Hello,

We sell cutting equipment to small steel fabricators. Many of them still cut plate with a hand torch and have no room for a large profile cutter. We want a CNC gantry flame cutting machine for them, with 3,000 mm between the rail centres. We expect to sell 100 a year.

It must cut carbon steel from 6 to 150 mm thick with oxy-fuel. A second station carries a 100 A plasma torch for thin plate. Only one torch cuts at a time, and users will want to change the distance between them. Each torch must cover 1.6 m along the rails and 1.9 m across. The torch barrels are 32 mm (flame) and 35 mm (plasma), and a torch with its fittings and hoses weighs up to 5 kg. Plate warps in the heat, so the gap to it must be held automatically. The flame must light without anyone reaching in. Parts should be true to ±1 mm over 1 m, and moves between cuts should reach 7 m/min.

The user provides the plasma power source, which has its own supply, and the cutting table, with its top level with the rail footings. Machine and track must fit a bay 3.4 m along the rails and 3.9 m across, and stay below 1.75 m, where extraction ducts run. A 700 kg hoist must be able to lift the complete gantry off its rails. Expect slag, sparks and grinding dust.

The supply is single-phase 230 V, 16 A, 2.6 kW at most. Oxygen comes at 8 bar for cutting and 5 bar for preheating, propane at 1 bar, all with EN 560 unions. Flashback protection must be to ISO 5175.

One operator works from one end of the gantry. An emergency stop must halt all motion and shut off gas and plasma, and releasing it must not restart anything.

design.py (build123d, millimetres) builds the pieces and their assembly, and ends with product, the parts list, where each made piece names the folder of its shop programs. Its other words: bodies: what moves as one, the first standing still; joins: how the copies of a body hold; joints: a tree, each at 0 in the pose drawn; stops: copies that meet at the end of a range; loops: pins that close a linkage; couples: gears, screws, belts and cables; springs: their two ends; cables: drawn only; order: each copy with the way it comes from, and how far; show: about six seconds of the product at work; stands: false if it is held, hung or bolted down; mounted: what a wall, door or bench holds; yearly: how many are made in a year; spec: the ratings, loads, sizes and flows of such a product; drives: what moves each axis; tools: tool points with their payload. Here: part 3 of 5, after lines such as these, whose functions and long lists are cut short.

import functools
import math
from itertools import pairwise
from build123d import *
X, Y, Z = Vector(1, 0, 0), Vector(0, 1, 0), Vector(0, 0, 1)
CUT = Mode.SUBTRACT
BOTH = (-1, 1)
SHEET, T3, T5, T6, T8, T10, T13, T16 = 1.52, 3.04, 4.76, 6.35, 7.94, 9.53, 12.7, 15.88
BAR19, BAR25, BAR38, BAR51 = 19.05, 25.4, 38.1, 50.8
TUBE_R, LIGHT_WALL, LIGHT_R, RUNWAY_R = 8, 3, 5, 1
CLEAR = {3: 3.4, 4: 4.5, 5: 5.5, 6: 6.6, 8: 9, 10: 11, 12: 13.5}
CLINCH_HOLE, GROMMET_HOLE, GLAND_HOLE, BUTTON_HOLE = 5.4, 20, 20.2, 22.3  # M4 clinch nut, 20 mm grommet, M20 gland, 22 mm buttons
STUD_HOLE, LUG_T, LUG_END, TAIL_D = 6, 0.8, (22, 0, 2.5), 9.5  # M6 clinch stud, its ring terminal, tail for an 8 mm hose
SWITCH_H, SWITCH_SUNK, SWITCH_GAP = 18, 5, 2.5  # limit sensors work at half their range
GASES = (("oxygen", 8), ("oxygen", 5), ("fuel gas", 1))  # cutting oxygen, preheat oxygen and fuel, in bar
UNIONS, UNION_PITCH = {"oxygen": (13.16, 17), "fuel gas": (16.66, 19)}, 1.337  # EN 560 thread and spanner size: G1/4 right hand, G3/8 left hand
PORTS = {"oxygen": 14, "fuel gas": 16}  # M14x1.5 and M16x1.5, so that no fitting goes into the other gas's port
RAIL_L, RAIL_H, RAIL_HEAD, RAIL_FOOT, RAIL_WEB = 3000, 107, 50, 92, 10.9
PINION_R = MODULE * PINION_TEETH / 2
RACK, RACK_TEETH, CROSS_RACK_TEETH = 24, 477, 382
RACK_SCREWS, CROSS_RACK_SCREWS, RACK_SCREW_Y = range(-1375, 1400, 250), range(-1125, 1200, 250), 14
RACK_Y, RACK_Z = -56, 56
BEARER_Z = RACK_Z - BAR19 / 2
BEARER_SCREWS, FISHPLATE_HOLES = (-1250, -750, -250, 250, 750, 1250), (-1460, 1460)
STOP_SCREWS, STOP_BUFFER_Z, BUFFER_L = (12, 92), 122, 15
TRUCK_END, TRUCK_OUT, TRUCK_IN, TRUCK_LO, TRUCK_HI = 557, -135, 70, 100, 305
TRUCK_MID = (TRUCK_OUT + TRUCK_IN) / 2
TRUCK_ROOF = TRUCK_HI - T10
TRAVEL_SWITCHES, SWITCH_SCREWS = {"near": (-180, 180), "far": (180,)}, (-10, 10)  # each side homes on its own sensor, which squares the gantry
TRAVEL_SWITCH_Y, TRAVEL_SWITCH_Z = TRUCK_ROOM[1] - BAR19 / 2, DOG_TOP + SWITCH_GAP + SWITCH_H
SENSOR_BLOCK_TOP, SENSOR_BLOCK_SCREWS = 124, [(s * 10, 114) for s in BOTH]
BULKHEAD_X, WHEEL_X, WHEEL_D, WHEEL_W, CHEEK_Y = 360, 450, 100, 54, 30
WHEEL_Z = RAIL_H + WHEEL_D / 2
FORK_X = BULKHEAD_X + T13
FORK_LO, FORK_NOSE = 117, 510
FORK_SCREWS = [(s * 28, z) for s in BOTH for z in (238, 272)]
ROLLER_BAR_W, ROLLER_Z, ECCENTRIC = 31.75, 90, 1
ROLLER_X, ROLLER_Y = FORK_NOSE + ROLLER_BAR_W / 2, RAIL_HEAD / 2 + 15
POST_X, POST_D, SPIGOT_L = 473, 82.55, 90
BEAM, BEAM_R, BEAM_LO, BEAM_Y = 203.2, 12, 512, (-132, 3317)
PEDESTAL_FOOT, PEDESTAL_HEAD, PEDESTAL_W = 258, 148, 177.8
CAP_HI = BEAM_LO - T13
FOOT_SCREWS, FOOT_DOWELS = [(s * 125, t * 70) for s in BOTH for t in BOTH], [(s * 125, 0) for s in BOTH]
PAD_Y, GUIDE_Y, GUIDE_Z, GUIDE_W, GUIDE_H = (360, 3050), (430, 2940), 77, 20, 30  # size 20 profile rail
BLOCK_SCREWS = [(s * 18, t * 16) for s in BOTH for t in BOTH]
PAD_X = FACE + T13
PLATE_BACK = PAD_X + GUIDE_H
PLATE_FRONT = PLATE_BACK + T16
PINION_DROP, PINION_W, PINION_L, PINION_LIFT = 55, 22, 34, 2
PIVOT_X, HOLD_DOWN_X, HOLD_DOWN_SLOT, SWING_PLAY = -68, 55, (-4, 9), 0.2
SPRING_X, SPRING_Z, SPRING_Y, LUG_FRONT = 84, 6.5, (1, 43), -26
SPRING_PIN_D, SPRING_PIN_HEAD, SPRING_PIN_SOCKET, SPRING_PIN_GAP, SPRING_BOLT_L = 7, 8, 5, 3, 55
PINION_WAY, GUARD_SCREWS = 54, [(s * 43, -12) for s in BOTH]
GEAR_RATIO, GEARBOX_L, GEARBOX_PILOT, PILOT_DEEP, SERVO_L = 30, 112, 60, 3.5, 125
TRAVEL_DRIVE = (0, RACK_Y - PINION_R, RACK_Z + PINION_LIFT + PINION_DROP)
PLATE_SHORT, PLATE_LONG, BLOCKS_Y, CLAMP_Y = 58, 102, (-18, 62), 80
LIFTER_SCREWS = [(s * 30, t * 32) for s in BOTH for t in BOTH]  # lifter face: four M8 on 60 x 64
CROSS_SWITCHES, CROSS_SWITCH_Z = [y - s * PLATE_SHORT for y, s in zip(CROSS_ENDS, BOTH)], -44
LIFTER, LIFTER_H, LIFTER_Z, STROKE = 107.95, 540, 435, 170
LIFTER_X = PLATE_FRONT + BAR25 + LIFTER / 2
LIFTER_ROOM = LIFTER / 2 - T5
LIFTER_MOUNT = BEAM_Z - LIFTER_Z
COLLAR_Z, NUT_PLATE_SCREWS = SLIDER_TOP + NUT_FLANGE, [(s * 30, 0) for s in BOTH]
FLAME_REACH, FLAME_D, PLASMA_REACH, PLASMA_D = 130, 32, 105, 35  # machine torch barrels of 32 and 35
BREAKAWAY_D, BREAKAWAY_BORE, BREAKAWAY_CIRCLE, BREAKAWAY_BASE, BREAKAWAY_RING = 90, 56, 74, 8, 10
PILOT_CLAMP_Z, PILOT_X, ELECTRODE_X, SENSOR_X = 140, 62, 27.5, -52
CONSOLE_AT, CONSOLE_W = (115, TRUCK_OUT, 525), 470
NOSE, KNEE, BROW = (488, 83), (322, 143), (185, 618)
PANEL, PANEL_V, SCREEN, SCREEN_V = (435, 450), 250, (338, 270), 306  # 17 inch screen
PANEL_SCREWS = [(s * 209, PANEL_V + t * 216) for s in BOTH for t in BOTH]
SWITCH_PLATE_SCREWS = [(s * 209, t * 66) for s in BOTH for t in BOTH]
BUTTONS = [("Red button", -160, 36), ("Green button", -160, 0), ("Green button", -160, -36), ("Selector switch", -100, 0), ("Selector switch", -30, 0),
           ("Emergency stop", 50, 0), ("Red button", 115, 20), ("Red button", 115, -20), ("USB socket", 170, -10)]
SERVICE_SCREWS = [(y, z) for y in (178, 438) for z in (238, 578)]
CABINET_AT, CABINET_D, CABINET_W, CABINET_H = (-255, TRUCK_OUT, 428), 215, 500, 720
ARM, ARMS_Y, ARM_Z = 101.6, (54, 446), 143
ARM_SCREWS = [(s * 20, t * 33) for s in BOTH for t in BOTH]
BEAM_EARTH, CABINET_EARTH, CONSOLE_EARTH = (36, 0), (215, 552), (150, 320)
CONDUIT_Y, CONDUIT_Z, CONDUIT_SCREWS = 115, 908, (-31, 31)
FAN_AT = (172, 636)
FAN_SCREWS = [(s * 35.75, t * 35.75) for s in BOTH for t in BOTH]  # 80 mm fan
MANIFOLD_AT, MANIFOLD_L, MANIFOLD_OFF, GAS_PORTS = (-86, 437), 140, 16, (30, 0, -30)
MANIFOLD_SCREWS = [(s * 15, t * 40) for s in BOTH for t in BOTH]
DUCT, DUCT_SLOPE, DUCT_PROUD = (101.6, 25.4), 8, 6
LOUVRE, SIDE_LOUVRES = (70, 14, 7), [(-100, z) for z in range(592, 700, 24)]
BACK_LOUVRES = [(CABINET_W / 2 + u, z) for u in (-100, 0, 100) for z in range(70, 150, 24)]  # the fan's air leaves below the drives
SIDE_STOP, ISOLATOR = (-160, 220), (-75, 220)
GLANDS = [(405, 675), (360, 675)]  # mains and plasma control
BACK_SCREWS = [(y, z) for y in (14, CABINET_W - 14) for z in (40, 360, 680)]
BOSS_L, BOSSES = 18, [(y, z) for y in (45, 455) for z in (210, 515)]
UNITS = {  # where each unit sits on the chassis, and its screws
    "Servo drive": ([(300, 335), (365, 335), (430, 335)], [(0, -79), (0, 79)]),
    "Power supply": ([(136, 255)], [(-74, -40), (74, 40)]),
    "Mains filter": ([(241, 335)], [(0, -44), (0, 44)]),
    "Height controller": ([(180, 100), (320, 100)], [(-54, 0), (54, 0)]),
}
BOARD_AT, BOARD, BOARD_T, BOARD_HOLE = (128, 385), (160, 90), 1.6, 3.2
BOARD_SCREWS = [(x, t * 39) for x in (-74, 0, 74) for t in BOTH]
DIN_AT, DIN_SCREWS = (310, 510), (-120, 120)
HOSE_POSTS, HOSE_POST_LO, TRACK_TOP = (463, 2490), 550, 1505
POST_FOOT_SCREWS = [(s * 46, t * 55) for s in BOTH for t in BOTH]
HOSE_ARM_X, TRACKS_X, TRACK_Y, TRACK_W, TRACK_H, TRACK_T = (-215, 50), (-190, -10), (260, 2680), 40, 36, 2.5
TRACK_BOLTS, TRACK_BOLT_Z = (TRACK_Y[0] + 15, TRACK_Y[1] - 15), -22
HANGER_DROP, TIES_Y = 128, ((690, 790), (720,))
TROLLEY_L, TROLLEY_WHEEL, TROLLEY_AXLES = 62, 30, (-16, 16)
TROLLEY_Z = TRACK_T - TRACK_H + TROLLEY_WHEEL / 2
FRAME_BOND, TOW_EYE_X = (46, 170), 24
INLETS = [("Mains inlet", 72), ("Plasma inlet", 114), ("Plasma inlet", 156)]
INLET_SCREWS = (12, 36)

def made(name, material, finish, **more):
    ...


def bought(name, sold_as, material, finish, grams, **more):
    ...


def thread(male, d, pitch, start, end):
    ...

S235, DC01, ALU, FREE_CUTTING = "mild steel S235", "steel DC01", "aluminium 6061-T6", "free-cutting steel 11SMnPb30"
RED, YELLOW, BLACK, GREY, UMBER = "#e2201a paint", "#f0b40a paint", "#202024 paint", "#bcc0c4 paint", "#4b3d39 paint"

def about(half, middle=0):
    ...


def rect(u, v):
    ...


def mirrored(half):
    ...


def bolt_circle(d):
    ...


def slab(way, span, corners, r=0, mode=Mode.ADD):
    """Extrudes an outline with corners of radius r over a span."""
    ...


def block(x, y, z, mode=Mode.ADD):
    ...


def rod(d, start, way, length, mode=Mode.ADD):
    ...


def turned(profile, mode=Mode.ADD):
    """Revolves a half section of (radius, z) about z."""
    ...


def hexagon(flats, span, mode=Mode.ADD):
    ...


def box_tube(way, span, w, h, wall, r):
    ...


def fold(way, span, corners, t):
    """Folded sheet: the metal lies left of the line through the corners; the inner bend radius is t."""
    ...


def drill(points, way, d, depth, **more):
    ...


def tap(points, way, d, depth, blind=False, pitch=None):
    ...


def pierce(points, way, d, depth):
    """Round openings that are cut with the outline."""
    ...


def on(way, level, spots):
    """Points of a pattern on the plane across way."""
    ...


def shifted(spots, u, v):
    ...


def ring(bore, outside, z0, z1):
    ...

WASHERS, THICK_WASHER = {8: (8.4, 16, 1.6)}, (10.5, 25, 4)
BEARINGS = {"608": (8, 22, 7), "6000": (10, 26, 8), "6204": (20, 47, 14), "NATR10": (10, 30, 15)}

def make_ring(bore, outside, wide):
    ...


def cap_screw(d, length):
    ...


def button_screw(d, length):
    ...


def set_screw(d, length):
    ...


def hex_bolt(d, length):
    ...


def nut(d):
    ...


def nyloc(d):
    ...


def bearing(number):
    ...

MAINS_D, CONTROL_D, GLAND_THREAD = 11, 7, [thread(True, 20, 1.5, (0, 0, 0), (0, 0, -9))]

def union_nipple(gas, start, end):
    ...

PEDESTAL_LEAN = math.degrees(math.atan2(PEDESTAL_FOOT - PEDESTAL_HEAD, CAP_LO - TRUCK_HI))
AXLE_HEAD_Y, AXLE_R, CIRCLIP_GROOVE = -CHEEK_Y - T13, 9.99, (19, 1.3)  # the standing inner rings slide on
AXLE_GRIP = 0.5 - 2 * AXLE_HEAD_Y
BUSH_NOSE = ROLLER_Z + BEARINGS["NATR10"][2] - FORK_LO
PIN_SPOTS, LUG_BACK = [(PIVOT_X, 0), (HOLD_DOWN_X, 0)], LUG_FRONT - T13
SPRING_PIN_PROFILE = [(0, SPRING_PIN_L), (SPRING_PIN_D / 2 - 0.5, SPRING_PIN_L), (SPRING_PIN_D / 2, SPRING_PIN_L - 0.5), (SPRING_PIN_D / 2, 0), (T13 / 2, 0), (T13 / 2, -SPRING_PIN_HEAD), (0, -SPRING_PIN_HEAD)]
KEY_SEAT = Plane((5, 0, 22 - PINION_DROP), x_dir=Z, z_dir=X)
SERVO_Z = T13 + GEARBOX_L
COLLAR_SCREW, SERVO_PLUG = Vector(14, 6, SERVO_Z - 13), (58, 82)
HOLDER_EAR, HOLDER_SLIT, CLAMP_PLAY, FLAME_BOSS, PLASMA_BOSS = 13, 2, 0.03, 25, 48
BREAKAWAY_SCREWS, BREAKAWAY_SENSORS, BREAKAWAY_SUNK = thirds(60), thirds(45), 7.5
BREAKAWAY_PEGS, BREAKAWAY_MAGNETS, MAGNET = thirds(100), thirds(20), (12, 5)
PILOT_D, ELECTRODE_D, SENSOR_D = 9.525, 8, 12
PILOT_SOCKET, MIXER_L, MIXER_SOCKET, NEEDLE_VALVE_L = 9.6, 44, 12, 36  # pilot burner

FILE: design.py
@bought("Pilot jet", "gas jet M6x0.75, 0.30 mm", "brass", "brass", 1.6, threads=[thread(True, 6, 0.75, (0, 0, 0), (0, 0, -4.5))])
def make_pilot_jet():
    """It passes 0.03 g/s of propane at 1 bar: 1.4 kW."""
    with BuildPart() as part:
        turned([(0, -4.5), (3, -4.5), (3, 2.5), (2, 3.5), (0, 3.5)])
        hexagon(7, (0, 2.5))
        turned([(0, -4.5), (1.5, -4.5), (1.5, 1.4), (0.15, 2.7), (0.15, 3.5), (0, 3.5)], CUT)
    return part.part


@bought("Needle valve", "propane burner needle valve, inlet G3/8 left hand, outlet M12x1 with seat for an M6x0.75 jet", "brass", "brass", 85,
        threads=[thread(True, 12, 1, (0, 0, 0), (0, 0, -8)), union_nipple("fuel gas", NEEDLE_VALVE_L - 11, NEEDLE_VALVE_L)])
def make_needle_valve():
    """Its spindle is drawn in one with it, open"""
    with BuildPart() as part:
        rod(12, (0, 0, 0), -Z, 8)
        hexagon(19, (0, 22))
        rod(UNIONS["fuel gas"][0], (0, 0, 0), Z, NEEDLE_VALVE_L)
        rod(8, (0, 0, 11), -Y, 22)
        rod(18, (0, -22, 11), -Y, 8)  # hand wheel
        Hole(2)
        tap([(0, 0, -8)], Z, 6, 6, pitch=0.75)
    return part.part


@bought("Spark electrode", "spark electrode, ceramic in a steel sleeve 8 x 150", "ceramic", "white ceramic", 25)
def make_spark_electrode():
    """Its wire is bent round the flame cup, to pass 3.5 mm from its rim."""
    with BuildPart() as part:
        with BuildLine(Plane.YZ) as wire:
            FilletPolyline((0, 0), (0, -100), (17, -114), (17, -137), (4, -137), radius=5)
        with BuildSketch():
            Circle(1)
        sweep(path=wire.line)
        rod(ELECTRODE_D, (0, 0, -95), Z, 150)
    return part.part


@bought("Height sensor", "capacitive height sensing ring 70 on a ceramic-insulated stem 12", "stainless steel 304", "white ceramic", 260)
def make_height_sensor():
    """Its ring is set to its working height, 2 mm under the nozzle"""
    low = -PILOT_CLAMP_Z - 2
    with BuildPart() as part:
        turned(ring(40, 70, low, low + 3))
        block((SENSOR_X, -30), about(6), (low, low + 3))
        rod(SENSOR_D, (SENSOR_X, 0, low), Z, 190)
        rod(24, (SENSOR_X, 0, low + 20), Z, 115)
    return part.part


PLASMA_H, PLASMA_BARREL = 440, (34, 215)


@bought("Plasma torch", "plasma machine torch 100 A, barrel 35", "phenolic", "black plastic", 1000)
def make_plasma_torch():
    (low, high), r = PLASMA_BARREL, PLASMA_D / 2
    with BuildPart() as part:
        turned([(0, 0), (5, 0), (14, 14), (r, low), (r, high), (13, high + 10), (13, PLASMA_H - 20), (9, PLASMA_H), (0, PLASMA_H)])
    return part.part


BREAKAWAY = "anti-collision torch mount 90 for a 35 barrel, magnet force 80 N, with three proximity sensors in series, 24 V"
RING_HUB, RING_SCREW = 12, Vector(28, -9, BREAKAWAY_RING + 6.5)


def breakaway_pegs(z, play, mode):
    with Locations(*on(Z, z, BREAKAWAY_PEGS)):
        Cone(4 + play, 1 + play, 3 + play, align=(Align.CENTER, Align.CENTER, Align.MIN), mode=mode)


@bought("Breakaway base", BREAKAWAY, "steel", "blackened steel", 230)
def make_breakaway_base():
    with BuildPart() as part:
        turned(ring(BREAKAWAY_BORE, BREAKAWAY_D, 0, BREAKAWAY_BASE))
        breakaway_pegs(BREAKAWAY_BASE, 0, Mode.ADD)
        tap(on(Z, 0, BREAKAWAY_SCREWS), Z, 5, BREAKAWAY_BASE)
    return part.part


@bought("Breakaway ring", BREAKAWAY, "aluminium", "black anodised aluminium", 190)
def make_breakaway_ring():
    """It alone grips the torch."""
    with BuildPart() as part:
        rod(BREAKAWAY_D, (0, 0, 0), Z, BREAKAWAY_RING)
        rod(48, (0, 0, BREAKAWAY_RING), Z, RING_HUB)
        block((0, RING_SCREW.X + 7), about(-RING_SCREW.Y), (BREAKAWAY_RING, BREAKAWAY_RING + RING_HUB))
        Hole((PLASMA_D + CLAMP_PLAY) / 2)
        block((0, RING_SCREW.X + 7), about(1), (0, BREAKAWAY_RING + RING_HUB), CUT)
        block((0, RING_SCREW.X + 7), (-24, 0), (BREAKAWAY_RING, BREAKAWAY_RING + 1), CUT)  # frees the jaw
        breakaway_pegs(0, 0.02, CUT)
        pierce(on(Z, 0, BREAKAWAY_SENSORS), Z, 8, BREAKAWAY_RING)
        pierce(on(Z, 0, BREAKAWAY_MAGNETS), Z, *MAGNET)
        drill([RING_SCREW], Y, CLEAR[5], 8)
        tap([RING_SCREW + Y * 10], Y, 5, 8)
    return part.part


@bought("Breakaway magnet", BREAKAWAY, "NdFeB", "nickel", 4)
def make_breakaway_magnet():
    with BuildPart() as part:
        rod(MAGNET[0], (0, 0, 0), Z, MAGNET[1])
    return part.part


@bought("Breakaway sensor", BREAKAWAY, "brass", "nickel", 8)
def make_breakaway_sensor():
    with BuildPart() as part:
        rod(8, (0, 0, 0.5), Z, BREAKAWAY_RING + 8)
        hexagon(11, (BREAKAWAY_RING, BREAKAWAY_RING + 3))
    return part.part


# Console
def sloping(low, high, along):
    """The plane of a sloping face of the console: x runs across it, y up it."""
    rise = Vector(high[0] - low[0], 0, high[1] - low[1])
    return Plane(Vector(low[0], CONSOLE_W / 2, low[1]) + rise * along, x_dir=Y, z_dir=Y.cross(rise))


SCREEN_FACE, DESK_FACE = sloping(KNEE, BROW, 0), sloping(NOSE, KNEE, 0.5)
CONSOLE_INSIDE = (SHEET, CONSOLE_W - SHEET)
SPIGOT_SCREWS = (-70, -30)


@made("Console post", S235, RED)
def make_console_post():
    top = CONSOLE_AT[2] - TRUCK_HI
    with BuildPart() as part:
        turned(ring(POST_D - 2 * T5, POST_D, 0, top))
        drill([(0, POST_D / 2, top + z) for z in SPIGOT_SCREWS], -Y, CLEAR[6], T5 + 1)
    return part.part


SPIGOT_BORE, SPIGOT_R = 60.325, POST_D / 2 - T5 - 0.25
SPIGOT_PROFILE = [(SPIGOT_BORE / 2, -SPIGOT_L), (SPIGOT_R - 2, -SPIGOT_L), (SPIGOT_R, 2 - SPIGOT_L), (SPIGOT_R, 0), (SPIGOT_BORE / 2, 0)]


@made("Console spigot", S235, BLACK)
def make_console_spigot():
    with BuildPart() as part:
        turned(SPIGOT_PROFILE)
        tap([(0, SPIGOT_R, z) for z in SPIGOT_SCREWS], -Y, 6, 7)
    return part.part


@made("Console side", DC01, BLACK)
def make_console_side():
    with BuildPart() as part:
        with BuildSketch(Plane.XZ) as outline:
            Polygon((0, 0), (NOSE[0], 0), NOSE, KNEE, BROW, (0, BROW[1]), align=None)
            fillet(outline.vertices().filter_by(lambda v: v.X > 1 and v.Y > 1), 2 * SHEET)
        extrude(amount=SHEET, dir=Y)
    return part.part


@made("Console front", DC01, BLACK)
def make_console_front():
    with BuildPart() as part:
        fold(Y, CONSOLE_INSIDE, [(NOSE[0], 0), NOSE, KNEE, BROW, (0, BROW[1])], SHEET)
        for face, middle, size, screws in ((SCREEN_FACE, PANEL_V, (398, 408), PANEL_SCREWS), (DESK_FACE, 0, (398, 116), SWITCH_PLATE_SCREWS)):
            with BuildSketch(face):
                with Locations((0, middle)):
                    RectangleRounded(*size, 5)
                with Locations(*screws):
                    Circle(CLINCH_HOLE / 2)
            extrude(amount=-SHEET, mode=CUT)
    return part.part


@made("Console floor", S235, BLACK)
def make_console_floor():
    with BuildPart() as part:
        block((SHEET, NOSE[0] - SHEET), CONSOLE_INSIDE, (0, T6))
    return part.part


def conduit_holes(z, way):
    pierce([(0, CONDUIT_Y, z)], way, 36, SHEET)
    pierce([(0, CONDUIT_Y, z + v) for v in CONDUIT_SCREWS], way, CLEAR[4], SHEET)


@made("Console back", DC01, BLACK)
def make_console_back():
    with BuildPart() as part:
        block((0, SHEET), CONSOLE_INSIDE, (0, BROW[1] - SHEET))
        slab(X, (0, SHEET), rect((190, 426), (250, 566)), 8, CUT)
        pierce(on(X, 0, SERVICE_SCREWS), X, CLINCH_HOLE, SHEET)
        conduit_holes(CONDUIT_Z - CONSOLE_AT[2], X)
        pierce(on(X, 0, [CONSOLE_EARTH]), X, STUD_HOLE, SHEET)
    return part.part


@made("Console hatch", DC01, BLACK)
def make_console_hatch():
    with BuildPart() as part:
        slab(X, (-SHEET, 0), rect((168, 448), (228, 588)), 5)
        pierce(on(X, 0, SERVICE_SCREWS), -X, CLEAR[4], SHEET)
    return part.part


@made("Switch plate", DC01, "#66666a paint")
def make_switch_plate():
    with BuildPart() as part:
        slab(Z, (0, SHEET), rect(about(218), about(75)), 4)
        pierce(on(Z, 0, SWITCH_PLATE_SCREWS), Z, CLEAR[4], SHEET)
        pierce([(u, v, 0) for _, u, v in BUTTONS], Z, BUTTON_HOLE, SHEET)
    return part.part


CONTROLLER = "CNC cutting controller 24 V 40 W with 17 inch screen and keypad"
BEZEL_T, SCREEN_ROOM = 5, 2


def screen_block(margin, z, mode=Mode.ADD):
    block(about(SCREEN[0] / 2 + margin), about(SCREEN[1] / 2 + margin, SCREEN_V), z, mode)


@bought("Controller", CONTROLLER, "aluminium", "#8fa6b0 paint", 5200)
def make_controller():
    with BuildPart() as part:
        slab(Z, (0, BEZEL_T), rect(about(PANEL[0] / 2), about(PANEL[1] / 2, PANEL_V)), 5)
        block(about(195), about(200, PANEL_V), (-55, 0))
        screen_block(SCREEN_ROOM, (0, BEZEL_T), CUT)
        drill(on(Z, BEZEL_T, PANEL_SCREWS), -Z, CLEAR[4], BEZEL_T)
    return part.part


@bought("Screen", CONTROLLER, "glass", "#1f55d8 plastic", 650)
def make_screen():
    with BuildPart() as part:
        screen_block(0, (1, BEZEL_T - 1))
    return part.part


@bought("Screen gasket", CONTROLLER, "rubber", "black rubber", 18)
def make_screen_gasket():
    with BuildPart() as part:
        screen_block(SCREEN_ROOM, (0, BEZEL_T - 1))
        screen_block(-0.35, (1, BEZEL_T), CUT)  # squeezed by the glass
        screen_block(-5, (0, 1), CUT)
    return part.part


@bought("Keypad key", CONTROLLER, "PC", "#2e3640 plastic", 0.5)
def make_keypad_key():
    with BuildPart() as part:
        block(about(7.5), about(7.5), (0, 2))
    return part.part


def round_key(d):
    with BuildPart() as part:
        turned([(0, 0), (d / 2, 0), (d / 2 - 2, 3), (0, 3)])
    return part.part


@bought("Green key", CONTROLLER, "PC", "#35c47a plastic", 2)
def make_green_key():
    return round_key(30)


@bought("Red key", CONTROLLER, "PC", "#e8505e plastic", 2)
def make_red_key():
    return round_key(32)


BUTTON_THREAD = [thread(True, 22, 1.5, (0, 0, 0), (0, 0, -13))]


def operator(head):
    """A 22 mm panel device: collar, threaded body and contact block, under a head of (radius, z). Its moving part is drawn in one with it"""
    turned([(0, -42), (9.5, -42), (9.5, -13), (11, -13), (11, 0), (14.5, 0), (14.5, 7), *head])


@bought("Red button", "industrial push button 22 mm, momentary, red, 1 NC, 24 V", "PA6", "#c8202a plastic", 30, threads=BUTTON_THREAD)
def make_red_button():
    with BuildPart() as part:
        operator([(11, 8), (11, 12), (0, 12)])
    return part.part


@bought("Green button", "industrial push button 22 mm, momentary, green, 1 NO, 24 V", "PA6", "#1f8a4c plastic", 30, threads=BUTTON_THREAD)
def make_green_button():
    return make_red_button()


@bought("Selector switch", "selector switch 22 mm, three positions, spring return, 24 V", "PA6", "chrome", 40, threads=BUTTON_THREAD)
def make_selector_switch():
    with BuildPart() as part:
        operator([(12, 10), (0, 10)])
        slab(Z, (10, 22), rect(about(3.5), about(11)), 2)
    return part.part


@bought("Emergency stop", "latching mushroom emergency stop for a 22 mm hole, two NC contacts, 24 V 3 A", "PA6", "#f0302a plastic", 56, threads=BUTTON_THREAD)
def make_emergency_stop():
    with BuildPart() as part:
        operator([(10, 11), (10, 20), (20, 22), (20, 39), (0, 39)])
        fillet(part.edges().filter_by(GeomType.CIRCLE).sort_by(Axis.Z)[-1], 10)
    return part.part


@bought("USB socket", "USB panel socket 22 mm with cap", "PA6", "#4a2422 plastic", 20, threads=BUTTON_THREAD)
def make_usb_socket():
    with BuildPart() as part:
        operator([(13, 9), (0, 9)])
    return part.part


@bought("Panel nut", "panel nut M22x1.5", "PA6", "grey plastic", 3)
def make_panel_nut():
    with BuildPart() as part:
        rod(29, (0, 0, 0), Z, 6)
        tap([(0, 0, 0)], Z, 22, 6, pitch=1.5)
    return part.part


@bought("Conduit", "corrugated conduit 42 x 36 with two flanged ends, 370 long", "PA6", "black plastic", 190)
def make_conduit():
    length = CONSOLE_AT[0] - CABINET_AT[0]
    ribs = [(r, z + u) for z in range(20, length - 20, 10) for r, u in ((21.5, 0), (21.5, 4), (19.5, 5), (19.5, 9))]
    with BuildPart() as part:
        turned([(0, 0), (21.5, 0), *ribs[1:], (21.5, length - 20), (21.5, length), (0, length)])
        for z, way in ((0, Z), (length, -Z)):
            slab(Z, sorted((z, z + 8 * way.Z)), rect(about(39), about(26)), 18)
            tap([(u, 0, z) for u in CONDUIT_SCREWS], way, 4, 8)
        rod(36, (0, 0, 0), Z, length, CUT)
    return part.part


# Cabinet
ELBOW_H = 42
GAS_ENTRY_Z = MANIFOLD_AT[1] + MANIFOLD_L / 2 + ELBOW_H
DUCT_RISE, DUCT_STRETCH = math.tan(math.radians(DUCT_SLOPE)), 1 / math.cos(math.radians(DUCT_SLOPE))
DUCT_END = CABINET_W * DUCT_STRETCH + DUCT_PROUD


def louvres(points, out):
    """Hoods that are pressed out of an upright sheet and open downward."""
    long, wide, high = LOUVRE
    hood = Pos(-long / 2, 0, -wide / 2) * Solid.make_wedge(long, high, wide, high, 0, long - high, 0)
    for sunk, mode in ((0, Mode.ADD), (SHEET, CUT)):
        add([Plane(p - out * sunk, x_dir=out.cross(Z), z_dir=Z).location * hood for p in points], mode=mode)


@made("Cabinet shell", DC01, BLACK)
def make_cabinet_shell():
    with BuildPart() as part:
        fold(Z, (SHEET, CABINET_H - SHEET), [(-CABINET_D, 24), (-CABINET_D, 0), (0, 0), (0, CABINET_W), (-CABINET_D, CABINET_W), (-CABINET_D, CABINET_W - 24)], SHEET)
        louvres(on(Y, 0, SIDE_LOUVRES), -Y)
        for y in (SHEET / 2, CABINET_W - SHEET / 2):
            slab(Y, about(SHEET / 2, y), rect(about(DUCT[0] / 2 + 0.2, MANIFOLD_AT[0]), about(DUCT[1] / 2 + 0.5, GAS_ENTRY_Z + y * DUCT_RISE)), LIGHT_R, CUT)
        pierce(on(Y, 0, shifted(MANIFOLD_SCREWS, *MANIFOLD_AT)), Y, CLEAR[6], SHEET)
        pierce(on(Y, 0, [SIDE_STOP, ISOLATOR]), Y, BUTTON_HOLE, SHEET)
        pierce(on(X, 0, GLANDS), -X, GLAND_HOLE, SHEET)
        pierce([(0, y, ARM_Z) for y in ARMS_Y], -X, 48, SHEET)
        pierce([p for y in ARMS_Y for p in on(X, 0, shifted(ARM_SCREWS, y, ARM_Z))], -X, CLEAR[8], SHEET)
        pierce([(0, *FAN_AT)], -X, 76, SHEET)
        pierce(on(X, 0, shifted(FAN_SCREWS, *FAN_AT)), -X, CLEAR[4], SHEET)
        conduit_holes(CONDUIT_Z - CABINET_AT[2], -X)
        pierce(on(X, 0, [CABINET_EARTH]), -X, STUD_HOLE, SHEET)
        pierce(on(X, 0, shifted([BEAM_EARTH], ARMS_Y[1], ARM_Z)), -X, CLEAR[6], SHEET)
        pierce(on(X, -CABINET_D, BACK_SCREWS), X, CLINCH_HOLE, SHEET)
    return part.part


@made("Gas duct", S235, BLACK)
def make_gas_duct():
    """Takes the gas hoses past the switchgear. It is welded tight all round into both side walls and is open to the air at both ends; its slope drains a leak outside"""
    with BuildPart() as part:
        box_tube(Y, (-DUCT_PROUD, DUCT_END), *DUCT, LIGHT_WALL, LIGHT_R)
    return part.part


@bought("Grommet strip", "press-on U-section grommet strip for a 3 mm edge, cut to 240", "rubber", "black rubber", 4, flexible=True)
def make_grommet_strip():
    """Is pressed onto the duct's edge and keeps the hoses off it where they turn"""
    grip = 0.1  # the groove is this much narrower than the wall
    with BuildPart() as part:
        box_tube(Y, (-3, 1.5), DUCT[0] + 2, DUCT[1] + 2, LIGHT_WALL + 2, LIGHT_R + 1)
    with BuildPart() as edge:
        box_tube(Y, (-3, 0), DUCT[0] - grip, DUCT[1] - grip, LIGHT_WALL - grip, LIGHT_R - grip / 2)
    return part.part - edge.part


@made("Cabinet doubler", S235, BLACK)
def make_cabinet_doubler():
    """Leads the cabinet's weight from its front wall into the arm"""
    with BuildPart() as part:
        slab(X, (-T6, 0), rect(about(50), about(55)), 4)
        pierce([(0, 0, 0)], -X, 48, T6)
        pierce(on(X, 0, ARM_SCREWS), -X, CLEAR[8], T6)
        pierce(on(X, 0, [BEAM_EARTH]), -X, CLEAR[6], T6)
    return part.part


@made("Cabinet lid", DC01, BLACK)
def make_cabinet_lid():
    with BuildPart() as part:
        slab(Z, (0, SHEET), rect((-CABINET_D, 0), (0, CABINET_W)), 2 * SHEET)
    return part.part


@made("Cabinet back", DC01, BLACK)
def make_cabinet_back():
    with BuildPart() as part:
        fold(Z, (0, CABINET_H), [(14, CABINET_W + 2), (-SHEET, CABINET_W + 2), (-SHEET, -2), (14, -2)], SHEET)
        pierce(on(X, 0, BACK_SCREWS), -X, CLEAR[5], SHEET)
        louvres(on(X, -SHEET, BACK_LOUVRES), -X)
    return part.part


@made("Chassis boss", S235, BLACK)
def make_chassis_boss():
    with BuildPart() as part:
        rod(BAR19, (0, 0, 0), Z, BOSS_L)
        tap([(0, 0, BOSS_L)], -Z, 6, 11, blind=True)
    return part.part


CHASSIS_NUTS = [s for places, spots in UNITS.values() for at in places for s in shifted(spots, *at)] + [(DIN_AT[0] + u, DIN_AT[1]) for u in DIN_SCREWS]


@made("Chassis", "galvanised steel DX51D", "zinc steel")
def make_chassis():
    with BuildPart() as part:
        slab(X, (0, T3), shifted(mirrored([(140, 45), (140, 195), (220, 195), (220, 535)]), CABINET_W / 2, 0), 5)
        pierce(on(X, 0, BOSSES), X, CLEAR[6], T3)
        pierce([(0, CONDUIT_Y, CONDUIT_Z - CABINET_AT[2])], X, 80, T3)
        pierce(on(X, 0, CHASSIS_NUTS), X, CLINCH_HOLE, T3)
        tap(on(X, 0, shifted(BOARD_SCREWS, *BOARD_AT)), X, 3, T3)
    return part.part


def unit_case(name, foot, case, deep):
    """An electrical unit on its 2 mm foot; it stands out from the chassis toward -x."""
    block((-2, 0), about(foot[0] / 2), about(foot[1] / 2))
    slab(X, (-deep, -2), rect(about(case[0] / 2), about(case[1] / 2)), 2)
    drill(on(X, 0, UNITS[name][1]), -X, CLEAR[4], 2)


@bought("Servo drive", "AC servo drive 220 V 750 W, 4 A, 12 A peak", "aluminium", "#d5d7d9 plastic", 1400)
def make_servo_drive():
    with BuildPart() as part:
        unit_case("Servo drive", (55, 170), (55, 146), 140)
        for x in range(-120, -10, 14):  # heat sink
            block((x, x + 8), (17, 28), about(73), CUT)
        block((-152, -140), (-22, -10), (-60, 40))  # power terminals
        block((-150, -140), (0, 12), (-20, 40))  # pulse plug
    return part.part

@bought("Power supply", "enclosed power supply 24 V 240 W, 10 A, with mounting feet", "aluminium", "aluminium", 750)
def make_power_supply():
    with BuildPart() as part:
        unit_case("Power supply", (160, 97), (136, 97), 50)
        for y in range(-55, 50, 12):
            block((-50, -48), (y, y + 5), about(30), CUT)
    return part.part


@bought("Mains filter", "mains filter 250 V 20 A", "steel", "nickel", 350)
def make_mains_filter():
    with BuildPart() as part:
        unit_case("Mains filter", (46, 100), (46, 76), 40)
    return part.part


@bought("Height controller", "torch height controller 24 V, 4 A PWM motor output, 120 x 80 x 55", "aluminium", "#2a62b0 paint", 450)
def make_height_controller():
    with BuildPart() as part:
        unit_case("Height controller", (120, 80), (96, 80), 55)
        for y in (-22, 22):  # 7-pin control and 5-pin lifter sockets
            rod(18, (-55, y, 0), -X, 12)
    return part.part


@bought("DIN rail", "top-hat rail EN 60715 35 x 7.5, 260 long", "steel", "zinc steel", 85)
def make_din_rail():
    with BuildPart() as part:
        slab(Y, about(130), [(-high, wide) for wide, high in mirrored([(13.5, 0), (13.5, 6.5), (17.5, 6.5), (17.5, 7.5), (12.5, 7.5), (12.5, 1)])])
        drill([(0, u, 0) for u in DIN_SCREWS], -X, CLEAR[4], 1)
    return part.part


def din_device(wide, high, deep):
    """A device that is clipped on a 35 mm top-hat rail."""
    with BuildPart() as part:
        slab(Y, about(wide / 2), [(-x, z) for z, x in mirrored([(high / 2, 4), (high / 2, deep - 18), (high / 4, deep - 18), (high / 4, deep)])])
        slab(Y, about(wide / 2), [(-x, z) for z, x in mirrored([(16, 4), (16, 6.5), (17.5, 6.5), (17.5, 7.5)])], mode=CUT)
    return part.part


@bought("Breaker", "circuit breaker 2-pole 230 V C16, DIN rail clip", "PA6", "white plastic", 220)
def make_breaker():
    return din_device(36, 82, 74)


ISOLATOR_STEM, ISOLATOR_BODY, ISOLATOR_W = -18, (-55, -10), 44


@bought("Isolator knob", "padlockable 0-1 knob for a rotary mains isolator, 22 mm single-hole mounting", "PA6", "black plastic", 20, threads=[thread(True, 22, 1.5, (0, 0, 0), (0, 0, -9))])
def make_isolator_knob():
    """Its moving part is drawn in one with it"""
    with BuildPart() as part:
        turned([(0, ISOLATOR_STEM), (9.5, ISOLATOR_STEM), (9.5, -9), (11, -9), (11, 0), (16, 0), (16, 6), (13, 9), (0, 9)])
        slab(Z, (9, 23), rect(about(3.5), about(12)), 2)
        rod(6, (-4, 0, 16), X, 8, CUT)  # for the padlock
    return part.part


@bought("Mains isolator", "rotary mains isolator switch 2-pole 230 V 20 A, shrouded terminals, clip on its knob's stem", "PA6", "dark grey plastic", 110)
def make_mains_isolator():
    with BuildPart() as part:
        slab(Z, ISOLATOR_BODY, rect(about(ISOLATOR_W / 2), about(ISOLATOR_W / 2)), 4)
        rod(19, (0, 0, ISOLATOR_STEM), Z, 10, CUT)
    return part.part


@bought("Contactor", "contactor 230 V 25 A, coil 24 V 3 W, DIN rail clip", "PA6", "dark grey plastic", 380)
def make_contactor():
    return din_device(45, 78, 90)


@bought("Terminal row", "terminal block, 18 three-level terminals 2.5 mm2 with earth terminals, DIN rail clip", "PA6", "grey plastic", 260)
def make_terminal_row():
    return din_device(100, 52, 48)


@made("Relay board", "FR4", "green")
def make_relay_board():
    with BuildPart() as part:
        block(about(BOARD[0] / 2), about(BOARD[1] / 2), (0, BOARD_T))
        pierce(on(Z, 0, BOARD_SCREWS), Z, BOARD_HOLE, BOARD_T)
    return part.part


@bought("Board spacer", "hexagon standoff M3 x 10, male and female, brass", "brass", "brass", 2, threads=[thread(True, 3, 0.5, (0, 0, 0), (0, 0, -6))])
def make_board_spacer():
    with BuildPart() as part:
        hexagon(5.5, (0, 10))
        rod(3, (0, 0, 0), -Z, 6)
        tap([(0, 0, 10)], -Z, 3, 7)
    return part.part


@bought("Fan", "cabinet fan 24 V 2.4 W, 80 square, 25 deep", "PBT", "black plastic", 80)
def make_fan():
    """Its rotor is drawn in one with the frame"""
    with BuildPart() as part:
        slab(Z, (0, 25), rect(about(40), about(40)), 4)
        rod(76, (0, 0, 0), Z, 25, CUT)
        rod(32, (0, 0, 2), Z, 23)
        block(about(39), about(2), (22, 25))
        block(about(2), about(39), (22, 25))
        with Locations((0, 0, 11)):
            with PolarLocations(25, 7):
                Box(22, 18, 1.2, rotation=(40, 0, 0))
        drill(on(Z, 0, FAN_SCREWS), Z, CLEAR[4], 25)
    return part.part


FILTER_T = 5


@bought("Fan filter", "fan filter 80 square, frame with a flame-retardant G3 mat", "PP", "black plastic", 12)
def make_fan_filter():
    """The fan blows in through it, so dust stays out of the louvres too. Its mat is left undrawn"""
    with BuildPart() as part:
        slab(Z, (0, FILTER_T), rect(about(42), about(42)), 5)
        rod(76, (0, 0, 0), Z, FILTER_T, CUT)
        drill(on(Z, 0, FAN_SCREWS), Z, CLEAR[4], FILTER_T)
    return part.part


@made("Fan guard", DC01, "#e8ecf4 paint")
def make_fan_guard():
    with BuildPart() as part:
        with BuildSketch():
            Circle(44)
            for r in (37, 27):
                Circle(r, mode=CUT)
                Circle(r - 5)
            for angle in (45, -45):
                SlotOverall(112, 10, rotation=angle)
            with Locations(*FAN_SCREWS):
                Circle(CLEAR[4] / 2, mode=CUT)
        extrude(amount=SHEET)
    return part.part


@made("Gas manifold", "brass C360", "nickel")
def make_gas_manifold():
    """Three separate passages: cutting oxygen, preheat oxygen and fuel."""
    with BuildPart() as part:
        block(about(BAR51), (-BAR25, 0), about(MANIFOLD_L / 2))
        for s in BOTH:
            ports = [(u, -BAR25 / 2, s * MANIFOLD_L / 2) for u in GAS_PORTS]
            drill(ports, Z * -s, 10, MANIFOLD_L / 2)
            for port, (gas, _) in zip(ports, GASES):
                tap([port], Z * -s, PORTS[gas], 13, blind=True, pitch=1.5)
        tap(on(Y, 0, MANIFOLD_SCREWS), -Y, 6, 13, blind=True)
    return part.part


MANIFOLD_SPACER = (CLEAR[6], 14, MANIFOLD_OFF)  # room for a spanner on the fittings


@made("Manifold spacer", ALU, "aluminium")
def make_manifold_spacer():
    return make_ring(*MANIFOLD_SPACER)


ELBOW_TAIL, NIPPLE_L = 26, 28


def port_thread(gas):
    return thread(True, PORTS[gas], 1.5, (0, 0, 0), (0, 0, -10))


def inlet_nipple(gas):
    with BuildPart() as part:
        rod(PORTS[gas], (0, 0, 0), -Z, 10)
        hexagon(UNIONS[gas][1], (0, 14))
        rod(UNIONS[gas][0], (0, 0, 0), Z, NIPPLE_L)
        Hole(3)
    return part.part


@bought("Inlet nipple", "oxygen nipple M14x1.5 to G1/4 right hand, EN 560, with sealing ring and non-return valve", "brass", "brass", 45,
        threads=[port_thread("oxygen"), union_nipple("oxygen", NIPPLE_L - 11, NIPPLE_L)])
def make_inlet_nipple():
    return inlet_nipple("oxygen")


@bought("Fuel inlet nipple", "fuel gas nipple M16x1.5 to G3/8 left hand, EN 560, with sealing ring and non-return valve", "brass", "brass", 65,
        threads=[port_thread("fuel gas"), union_nipple("fuel gas", NIPPLE_L - 11, NIPPLE_L)])
def make_fuel_inlet_nipple():
    return inlet_nipple("fuel gas")


def outlet_elbow(gas):
    r = PORTS[gas] / 2
    with BuildPart() as part:
        turned([(0, -10), (r, -10), (r, 8), (7, 8), (7, ELBOW_H + 6), (5, ELBOW_H + 9), (0, ELBOW_H + 9)])
        hexagon(UNIONS[gas][1], (0, 16))
        rod(TAIL_D, (0, 0, ELBOW_H), Y, ELBOW_TAIL)
        rod(6, (0, 0, -10), Z, ELBOW_H + 14, CUT)
        rod(5.5, (0, 0, ELBOW_H), Y, ELBOW_TAIL, CUT)
    return part.part


@bought("Outlet elbow", "swivel gas hose elbow M14x1.5 with sealing ring, hose 8 mm, brass", "brass", "brass", 70, threads=[port_thread("oxygen")])
def make_outlet_elbow():
    return outlet_elbow("oxygen")


@bought("Fuel outlet elbow", "swivel gas hose elbow M16x1.5 with sealing ring, hose 8 mm, brass", "brass", "brass", 80, threads=[port_thread("fuel gas")])
def make_fuel_outlet_elbow():
    return outlet_elbow("fuel gas")


# Hose frame
@made("Hose post", S235, YELLOW)
def make_hose_post():
    with BuildPart() as part:
        box_tube(Z, (0, TRACK_TOP - HOSE_POST_LO), BAR51, BAR51, LIGHT_WALL, LIGHT_R)
    return part.part


@made("Post foot", S235, YELLOW)
def make_post_foot():
    with BuildPart() as part:
        slab(X, (-T10, 0), rect(about(62), about(75)), 6)
        drill(on(X, 0, POST_FOOT_SCREWS), -X, CLEAR[8], T10)
        tap([(-T10, FRAME_BOND[0], 0)], X, 6, T10)
    return part.part


@made("Hose arm", S235, YELLOW)
def make_hose_arm():
    with BuildPart() as part:
        box_tube(X, HOSE_ARM_X, BAR38, BAR38, T6, TUBE_R)
        tap([(x, 0, -BAR38 / 2) for x in TRACKS_X], Z, 6, T6)
        tap([(x, BAR38 / 2, 0) for x in INLET_SCREWS], -Y, 6, T6)
        tap([(TOW_EYE_X, -BAR38 / 2, 0)], Y, 6, T6)
    return part.part


TRACK_SECTION = mirrored([(TRACK_W / 2, 0), (TRACK_W / 2, -TRACK_H), (9, -TRACK_H), (9, TRACK_T - TRACK_H), (TRACK_W / 2 - TRACK_T, TRACK_T - TRACK_H), (TRACK_W / 2 - TRACK_T, -TRACK_T)])


@made("Hose track", "aluminium 6063-T6", "aluminium")
def make_hose_track():
    with BuildPart() as part:
        slab(Y, TRACK_Y, TRACK_SECTION)
        drill([(0, y, 0) for y in HOSE_POSTS], -Z, CLEAR[6], TRACK_T)
        drill([(TRACK_W / 2, y, TRACK_BOLT_Z) for y in TRACK_BOLTS], -X, CLEAR[6], TRACK_W)
    return part.part


TRACK_STOP = (CLEAR[6], 14, TRACK_W - 2 * TRACK_T - 0.3)


@made("Track stop", ALU, "aluminium")
def make_track_stop():
    return make_ring(*TRACK_STOP)


TROLLEY = "festoon trolley for 40 mm C-track, four ball-bearing wheels, with hose ring"


@bought("Hanger wheels", TROLLEY, "steel", "zinc steel", 45)
def make_hanger_wheels():
    half = [(3, 10), (TROLLEY_WHEEL / 2, 10), (TROLLEY_WHEEL / 2, 17), (0, 17)]
    with BuildPart() as part:
        turned(half + [(r, -z) for r, z in reversed(half)])
    return part.part


@bought("Hose hanger", TROLLEY, "steel", "zinc steel", 110)
def make_hose_hanger():
    with BuildPart() as part:
        slab(X, about(8.7), rect(about(TROLLEY_L / 2), (-TRACK_H, -10)), 3)
        pierce([(-9, y, TROLLEY_Z) for y in TROLLEY_AXLES], X, 6.1, 18)
        rod(8, (0, 0, TRACK_T - TRACK_H), -Z, HANGER_DROP - TRACK_H - 20)
        rod(52, (0, -5, -HANGER_DROP), Y, 10)
        rod(44, (0, -5, -HANGER_DROP), Y, 10, CUT)
    return part.part


def track_tie(top):
    """A cable tie round a track and the bundle on it, whose half width at the crown is top"""
    half, high = TRACK_W / 2, 13.5
    with BuildPart() as part:
        with BuildSketch(Plane.XZ) as inside:
            Polygon(*mirrored([(half, -TRACK_H), (half, top / 2), (top, high)]), align=None)
        with BuildSketch(Plane.XZ, mode=Mode.PRIVATE) as loop:
            offset(inside.sketch_local, 1.3)
            add(inside.sketch_local, mode=CUT)
        extrude(loop.sketch, amount=2.4, both=True)
        block((-half - 6, -half), about(4), (-14, -6))
    return part.part


CABLE_TIE = "cable tie 4.8 x 250, nylon, 220 N"


@bought("Hose tie", CABLE_TIE + ", round three hoses", "PA6", "white plastic", 1.5, flexible=True)
def make_hose_tie():
    return track_tie(17)


@bought("Lead tie", CABLE_TIE + ", round one lead", "PA6", "white plastic", 1.5, flexible=True)
def make_lead_tie():
    return track_tie(4)


CLIP_EYE, CLIP_T = (15, 7.2), 1.6


def p_clip(lead, screw):
    with BuildPart() as part:
        block(about(6), (-6, CLIP_EYE[0]), (0, CLIP_T))
        rod(14, (-6, *CLIP_EYE), X, 12)
        rod(lead + 0.2, (-6, *CLIP_EYE), X, 12, CUT)
        rod(CLEAR[screw], (0, 0, 0), Z, CLIP_T, CUT)
    return part.part


@bought("Lead clip", "cushioned P-clip for a 12 mm cable, M5", "steel", "zinc steel", 6)
def make_lead_clip():
    return p_clip(12, 5)


@bought("Spark lead clip", "nylon P-clip for an 8 mm cable, M4", "PA6", "black plastic", 1.5)
def make_spark_lead_clip():
    return p_clip(8, 4)


@made("Inlet plate", S235, BLACK)
def make_inlet_plate():
    with BuildPart() as part:
        slab(Y, (0, T6), rect((0, 178), (-BAR38 / 2, 26)), 4)
        pierce([(x, 0, 0) for x in INLET_SCREWS], Y, CLEAR[6], T6)
        pierce([(x, 0, 0) for _, x in INLETS], Y, BUTTON_HOLE, T6)
    return part.part


@bought("Tow eye", "eye bolt M6 x 10", "steel", "zinc steel", 22, threads=[thread(True, 6, 1, (0, 0, 0), (0, 0, -10))])
def make_tow_eye():
    """It tows the site's festoon, so that no plug or hose takes the pull"""
    with BuildPart() as part:
        turned([(0, -10), (3, -10), (3, 0), (8.5, 0), (7, 5), (0, 5)])
        with Locations((0, 0, 15)):
            Torus(11, 3, rotation=(90, 0, 0))
    return part.part


INLET_THREAD, SHELL_Z, SHELL_L = [thread(True, 22, 1.5, (0, 0, 0), (0, 0, -22))], T6 + 6, 60


def back_shell(lead):
    """It shuts in an inlet's terminals and grips the lead"""
    with BuildPart() as part:
        turned([(0, 0), (14, 0), (14, 40), (10, 46), (10, SHELL_L), (0, SHELL_L)])
        tap([(0, 0, 0)], Z, 22, 11, pitch=1.5)
        rod(20, (0, 0, 0), Z, 40, CUT)
        Hole(lead / 2)
    return part.part


@bought("Mains back shell", "insulating back shell M22x1.5 with cable gland for 8 to 11 mm", "PA6", "black plastic", 18)
def make_mains_back_shell():
    return back_shell(MAINS_D)


@bought("Plasma back shell", "insulating back shell M22x1.5 with cable gland for 6 to 12 mm", "PA6", "black plastic", 18)
def make_plasma_back_shell():
    return back_shell(12)


def inlet():
    with BuildPart() as part:
        operator([(18, 8), (18, 30), (13, 34), (11, 50), (0, 50)])
        rod(22, (0, 0, 0), -Z, 22)
    return part.part


@bought("Mains inlet", "circular power connector 3-pin 250 V 20 A, 22 mm panel socket with plug", "PA6", "black plastic", 70, threads=INLET_THREAD)
def make_mains_inlet():
    return inlet()


@bought("Plasma inlet", "plasma lead coupling, 22 mm panel socket with plug", "PA6", "#7c1c22 plastic", 90, threads=INLET_THREAD)
def make_plasma_inlet():
    return inlet()


# Assembly: every copy is placed in the order in which it is fitted. Screws in tapped holes are set with thread locker.
PLACES, BODIES, JOINS, ORDER = {}, {"track": []}, [], []
JOINTS, STOPS, COUPLES, SPRINGS, DRIVES, TOOLS = [], [], [], [], [], []


def along(point, way):
    return Plane(point, z_dir=way).location


def numbers(vector):
    return [round(v, 4) for v in vector]


class Bench:
    """A frame of coordinates, the body that its pieces belong to, and the steps that put them together."""

    def __init__(self, frame, body, steps, name=None):
        self.frame, self.body, self.steps, self.name = frame, body, steps, name

    def at(self, place=Location(), body=None):
        return Bench(self.frame * place, body or self.body, self.steps, self.name)

    def aside(self, name):
        return Bench(self.frame, self.body, [], name)

    def point(self, *p):
        return numbers((self.frame * Pos(*p)).position)

    def way(self, v):
        return numbers((self.frame * Pos(v)).position - self.frame.position)

    def copy(self, name, place=Location(), body=None, **joins):
        PLACES.setdefault(name, []).append(self.frame * place)
        copy = f"{name}-{len(PLACES[name])}"
        BODIES.setdefault(body or self.body, []).append(copy)
        JOINS.extend([copy, other, how] for how, others in joins.items() for other in others)
        return copy

    def step(self, copies, *moves, **more):
        """moves: the straight moves from the copies' place outward."""
        if len(moves) == 1:
            more |= {"from": self.way(moves[0].normalized()), "travel": round(moves[0].length, 1)}
        elif moves:
            more["path"] = [self.way(move) for move in moves]
        self.steps.append({"put": list(copies), **more})

    def put(self, name, place=Location(), *moves, **more):
        copy = self.copy(name, place, **more)
        self.step([copy], *moves)
        return copy

    def fit(self, group, *moves, **more):
        ORDER.append({"group": group.name, "steps": group.steps})
        self.step(["@" + group.name], *moves, **more)

    def screws(self, name, points, out, travel=100, **joins):
        """Fasteners whose z axis points the way that they come from."""
        copies = [self.copy(name, along(p, out), **joins) for p in points]
        self.step(copies, out * travel)
        return copies

    def bearing(self, number, point, out, inner_body, outer_body, travel=40, seat=()):
        inner, outer = bearing(number)
        rings = [self.copy(inner, along(point, out), inner_body), self.copy(outer, along(point, out), outer_body, press=seat)]
        self.step(rings, out * travel)

    def ferrules(self, points, out, on_copy, travel=30):
        self.screws("Hose ferrule", points, out, travel, crimp=[on_copy])

    def joint(self, name, kind, axis, point=(0, 0, 0), moves=None, **more):
        JOINTS.append({"name": name, "type": kind, "on": self.body, "moves": moves or name, "at": self.point(*point), "axis": self.way(axis), **more})


def stop(joint, at, *between):
    STOPS.append({"joint": joint, "at": at, "between": list(between)})


def lay_rail(b):
    rail = b.put("Rail", Location(), Z * 200)
    b.put("Rack bearer", Pos(0, -RAIL_WEB / 2, BEARER_Z), -Y * 80)
    b.screws(cap_screw(8, 25), [(x, RAIL_WEB / 2, BEARER_Z) for x in BEARER_SCREWS + FISHPLATE_HOLES], Y)
    b.put("Rack", Pos(0, RACK_Y, RACK_Z), Z * 80)
    b.screws(cap_screw(6, 25), [(x, RACK_Y + RACK_SCREW_Y, RACK_Z + RACK - 7) for x in RACK_SCREWS], Z)
    return rail


def close_rail(b):
    buffers = []
    for turn in (180, 0):
        end = b.at(Rot(Z=turn) * Pos(RAIL_L / 2, 0, 0))
        end.put("Rail stop", Location(), X * 40)
        end.screws(cap_screw(10, 30), [(T13, 0, z) for z in STOP_SCREWS], X)
        buffers += end.screws("Buffer", [(0, 0, STOP_BUFFER_Z)], -X, 30)
    return buffers


def fit_wheel(truck, name, s, rail, guided):
    """s: 1 at the end of the carriage toward +x, -1 at the other."""
    b = truck.aside(name + " unit")
    back = b.put("Fork back", Pos(s * (FORK_X + T16 / 2) - T16 / 2, 0, 0))
    cheeks = [b.put("Fork cheek", Pos(s * WHEEL_X, t * (CHEEK_Y + T13 / 2), WHEEL_Z) * Rot(Z=90 - 90 * s), X * s * 140, weld=[back]) for t in BOTH]
    if guided:
        b.put("Roller bar", Pos(s * ROLLER_X, 0, FORK_LO), X * s * 50, weld=cheeks)
        for t, bush, side in ((-1, "Plain bush", "outer"), (1, "Eccentric bush", "inner")):
            x, y, roller = s * ROLLER_X + ECCENTRIC * (t > 0), t * ROLLER_Y, name.replace("wheel", side + " roller")
            b.put(bush, Pos(s * ROLLER_X, y, FORK_LO), -Z * 40)
            b.bearing("NATR10", (x, y, FORK_LO + BUSH_NOSE), -Z, "gantry", roller)
            b.screws(button_screw(10, 65), [(x, y, ROLLER_Z)], -Z)
            b.screws("Thick washer", [(x, y, FORK_LO + BAR19)], Z)
            b.screws(nyloc(10), [(x, y, FORK_LO + BAR19 + THICK_WASHER[2])], Z)
            b.joint(roller, "hinge", Z, (x, y, ROLLER_Z))
    centre = (s * WHEEL_X, 0, WHEEL_Z)
    hub = b.at(along(centre, Y)).aside(name + " hub")
    wheel = hub.put("Wheel", body=name)
    hub.screws("Wheel sleeve", [(0, 0, BEARINGS["6204"][2] - WHEEL_W / 2)], Z)
    for t in BOTH:
        hub.bearing("6204", (0, 0, t * (WHEEL_W / 2 - BEARINGS["6204"][2])), Z * t, "gantry", name, seat=[wheel])
        hub.screws("Wheel spacer", [(0, 0, t * WHEEL_W / 2)], Z * t)
    b.fit(hub, -Z * 130)
    axle = b.put("Axle", along((s * WHEEL_X, AXLE_HEAD_Y, WHEEL_Z), Y), -Y * 120)
    b.screws("Circlip", [(s * WHEEL_X, AXLE_HEAD_Y + AXLE_GRIP, WHEEL_Z)], Y, 30, snap=[axle])
    b.screws(set_screw(6, 12), [(s * WHEEL_X, t * (CHEEK_Y + T13 / 2), WHEEL_Z - AXLE_R - 12) for t in BOTH], -Z)
    b.joint(name, "hinge", Y, centre)
    COUPLES.append({"follows": name, "drive": "travel", "friction": True, "between": [wheel, rail]})
    truck.fit(b, -Z * 220)
    truck.screws(cap_screw(10, 30), on(X, s * (FORK_X + T16), FORK_SCREWS), X * s, 220)


def build_carriage(floor, side, rail):
    near = side == "near"
    b = floor.aside(side + " carriage")
    top = b.put("Carriage top", Pos(0, TRUCK_MID, TRUCK_ROOF))
    outer = b.put("Outer side", Pos(0, TRUCK_OUT, 0), -Y * 40, weld=[top])
    walls = [b.put(name, Pos(s * x, 0, 0), -Z * 220, weld=[top, outer]) for name, x in (("Bulkhead", BULKHEAD_X + T13 / 2), ("End frame", TRUCK_END - T10 / 2)) for s in BOTH]
    seat = b.at(Pos(TRAVEL_DRIVE)).aside(side + " drive base")
    base = seat.put("Travel drive base", weld=[outer])
    seat.put("Spring lug", Pos(SPRING_X, LUG_FRONT, 0), Z * 30, weld=[base])
    b.fit(seat, -Z * 60)
    b.put("Near inner side" if near else "Far inner side", Pos(0, TRUCK_IN, 0), Y * 40, weld=[top, *walls])
    slopes = [b.put("Pedestal slope", Pos(s * PEDESTAL_FOOT, TRUCK_MID, TRUCK_HI) * Rot(Z=90 - 90 * s) * Rot(Y=-PEDESTAL_LEAN), Z * 200, weld=[top]) for s in BOTH]
    cheeks = [b.put(name, Pos(0, TRUCK_MID + s * PEDESTAL_W / 2, 0), Y * s * 40, weld=[top, *slopes]) for s, name in zip(BOTH, ("Pedestal outer side", "Pedestal inner side"))]
    cap = b.put("Pedestal cap", Pos(0, TRUCK_MID, CAP_HI), Z * 40, weld=slopes + cheeks)
    if near:
        b.put("Console post", Pos(POST_X, TRUCK_MID, TRUCK_HI), Z * 220, weld=[top])
    b.screws("Dowel", on(Z, CAP_HI - 14, shifted(FOOT_DOWELS, 0, TRUCK_MID)), Z, press=[cap])
    for s in BOTH:
        fit_wheel(b, f"{side} {'front' if (s > 0) == near else 'rear'} wheel", s, rail, near)
    fit_guard(b.at(Pos(TRAVEL_DRIVE)))
    for k, x in enumerate(TRAVEL_SWITCHES[side], 1):
        sensor = b.at(Pos(x, TRAVEL_SWITCH_Y, 0)).aside(f"{side} travel sensor {k}")
        sensor.put("Sensor block")
        fit_switch(sensor.at(Pos(0, 0, TRAVEL_SWITCH_Z) * Rot(X=180)), 20)
        b.fit(sensor, -Z * 60)
        b.screws(button_screw(5, 20), on(Y, TRUCK_IN, shifted(SENSOR_BLOCK_SCREWS, x, 0)), Y)
    floor.fit(b, Z * 300)


def fit_switch(b, screw_length):
    b.put("Limit switch", Location(), Z * 80)
    b.screws(cap_screw(3, screw_length), [(u, 0, SWITCH_H - SWITCH_SUNK) for u in SWITCH_SCREWS], Z)


def fit_guard(b):
    b.put("Pinion guard", Pos(0, 0, -T13), -Z * 60)
    b.screws(button_screw(5, 10), on(Z, -T13 - SHEET, GUARD_SCREWS), -Z)


MESH_LIFT = math.degrees(math.atan(SPRING_PIN_GAP / (SPRING_X + SPRING_PIN_PROFILE[1][0] - PIVOT_X)))
# The drives limit the servos' torque to these forces; the gearbox would bear 4,250 N.
# The spring's 330 N keep the pinion in the rack without play up to 1,100 N. It follows the rack 1.3 mm out, where the spring pin stops it.
# With the bolt backed off 19 mm the pinion swings clear of the rack, and the axis can be pushed by hand.
RACK_RATED, RACK_PEAK, RACK_SPEED = 1000, 2000, 133


def fit_drive(b, name, axis, rack_copy, *way_in):
    swing, pinion, rotor = name + " swing", name + " pinion", name + " rotor"
    unit = b.at(body=swing).aside(name + " drive")
    plate = unit.put("Swing plate")
    case, shaft, sun = unit.copy("Gearbox"), unit.copy("Gearbox shaft", body=pinion), unit.copy("Gearbox sun", body=rotor)
    unit.step([case, shaft, sun], Z * 80)
    unit.screws(cap_screw(6, 16), on(Z, 6.7, bolt_circle(70)), -Z)
    output = unit.at(body=pinion)
    output.put("Key", KEY_SEAT.location, X * 110)
    wheel = output.put("Pinion", Pos(0, 0, -PINION_DROP), -Z * 50)
    output.screws("End washer", [(0, 0, 9 - PINION_DROP)], -Z)
    output.screws(cap_screw(6, 16), [(0, 0, 7 - PINION_DROP)], -Z)
    motor = [unit.copy("Servo motor", Pos(0, 0, SERVO_Z)), unit.copy("Servo rotor", Pos(0, 0, SERVO_Z), rotor, clamp=[sun])]
    unit.step(motor, Z * 60)
    unit.screws(cap_screw(5, 16), on(Z, SERVO_Z + 8, bolt_circle(90)), Z, 140)
    unit.at(body=rotor).screws(cap_screw(5, 16), [COLLAR_SCREW], Y)
    b.fit(unit, *way_in)
    b.screws("Pivot pin", on(Z, 0, PIN_SPOTS), Z, 40)
    strut = b.at(along((SPRING_X, SPRING_Y[0], SPRING_Z), Y)).aside(name + " spring strut")
    guide, spring = strut.put("Spring pin"), strut.put("Mesh spring", Location(), Z * 60)
    b.fit(strut, Z * 40)
    b.screws(nut(6), [(SPRING_X, LUG_BACK, SPRING_Z)], -Y, 30)
    b.screws(hex_bolt(6, SPRING_BOLT_L), [(SPRING_X, SPRING_Y[0] - SPRING_PIN_HEAD + SPRING_PIN_SOCKET - SPRING_BOLT_L, SPRING_Z)], -Y, 70)
    b.joint(swing, "hinge", Z, (PIVOT_X, 0, T13 / 2), range=[-round(MESH_LIFT, 2), 0])
    unit.joint(pinion, "hinge", Z)
    unit.joint(rotor, "hinge", Z, (0, 0, SERVO_Z))
    stop(swing, -round(MESH_LIFT, 2), plate, guide)
    SPRINGS.append({"copy": spring, "from": [b.body, b.point(SPRING_X, SPRING_Y[0], SPRING_Z)], "to": [swing, b.point(SPRING_X, SPRING_Y[1], SPRING_Z)]})
    COUPLES.append({"follows": pinion, "drive": axis, "ratio": math.degrees(1 / PINION_R) * (-1 if name == "far" else 1), "between": [wheel, rack_copy]})
    COUPLES.append({"follows": rotor, "drive": pinion, "ratio": GEAR_RATIO, "between": [sun, shaft], "unit": True})
    DRIVES.append({"joint": axis, "by": motor, "rated": RACK_RATED, "peak": RACK_PEAK, "speed": RACK_SPEED, "brake": False})


def build_carriage_plate(beam, name, y, side):
    b = beam.at(Pos(0, y, 0), name + " station").aside(name + " carriage")
    plate = b.put("Master plate" if side > 0 else "Slave plate", Pos(PLATE_BACK, 0, 0))
    for u in BLOCKS_Y:
        for s in BOTH:
            b.put("Guide block", Pos(PAD_X, side * u, s * GUIDE_Z), -X * 40)
            b.screws(cap_screw(5, 16), on(X, PLATE_FRONT - 5.4, shifted(BLOCK_SCREWS, side * u, s * GUIDE_Z)), X)
    b.screws("Switch dog", [(PLATE_BACK, 0, CROSS_SWITCH_Z)], -X)
    b.screws(cap_screw(6, 20), [(PLATE_FRONT - 6.5, 0, CROSS_SWITCH_Z)], X)
    for z in sorted({z for _, z in LIFTER_SCREWS}):
        b.put("Lifter spacer", Pos(PLATE_FRONT, 0, z), X * 40)
    housing = b.aside(name + " housing")
    housing.put("Lifter housing", Pos(LIFTER_X, 0, -LIFTER_MOUNT))
    housing.put("Nut plate", Pos(LIFTER_X - LIFTER_ROOM, 0, 0), -Z * 260)
    housing.screws(button_screw(5, 12), on(X, LIFTER_X - LIFTER / 2, NUT_PLATE_SCREWS), -X)
    b.fit(housing, X * 40)
    b.screws(hex_bolt(8, 55), on(X, PLATE_BACK, LIFTER_SCREWS), -X)  # a spanner reaches them between plate and beam
    beam.fit(b, Y * (BEAM_Y[1] + 120 - y))
    return plate
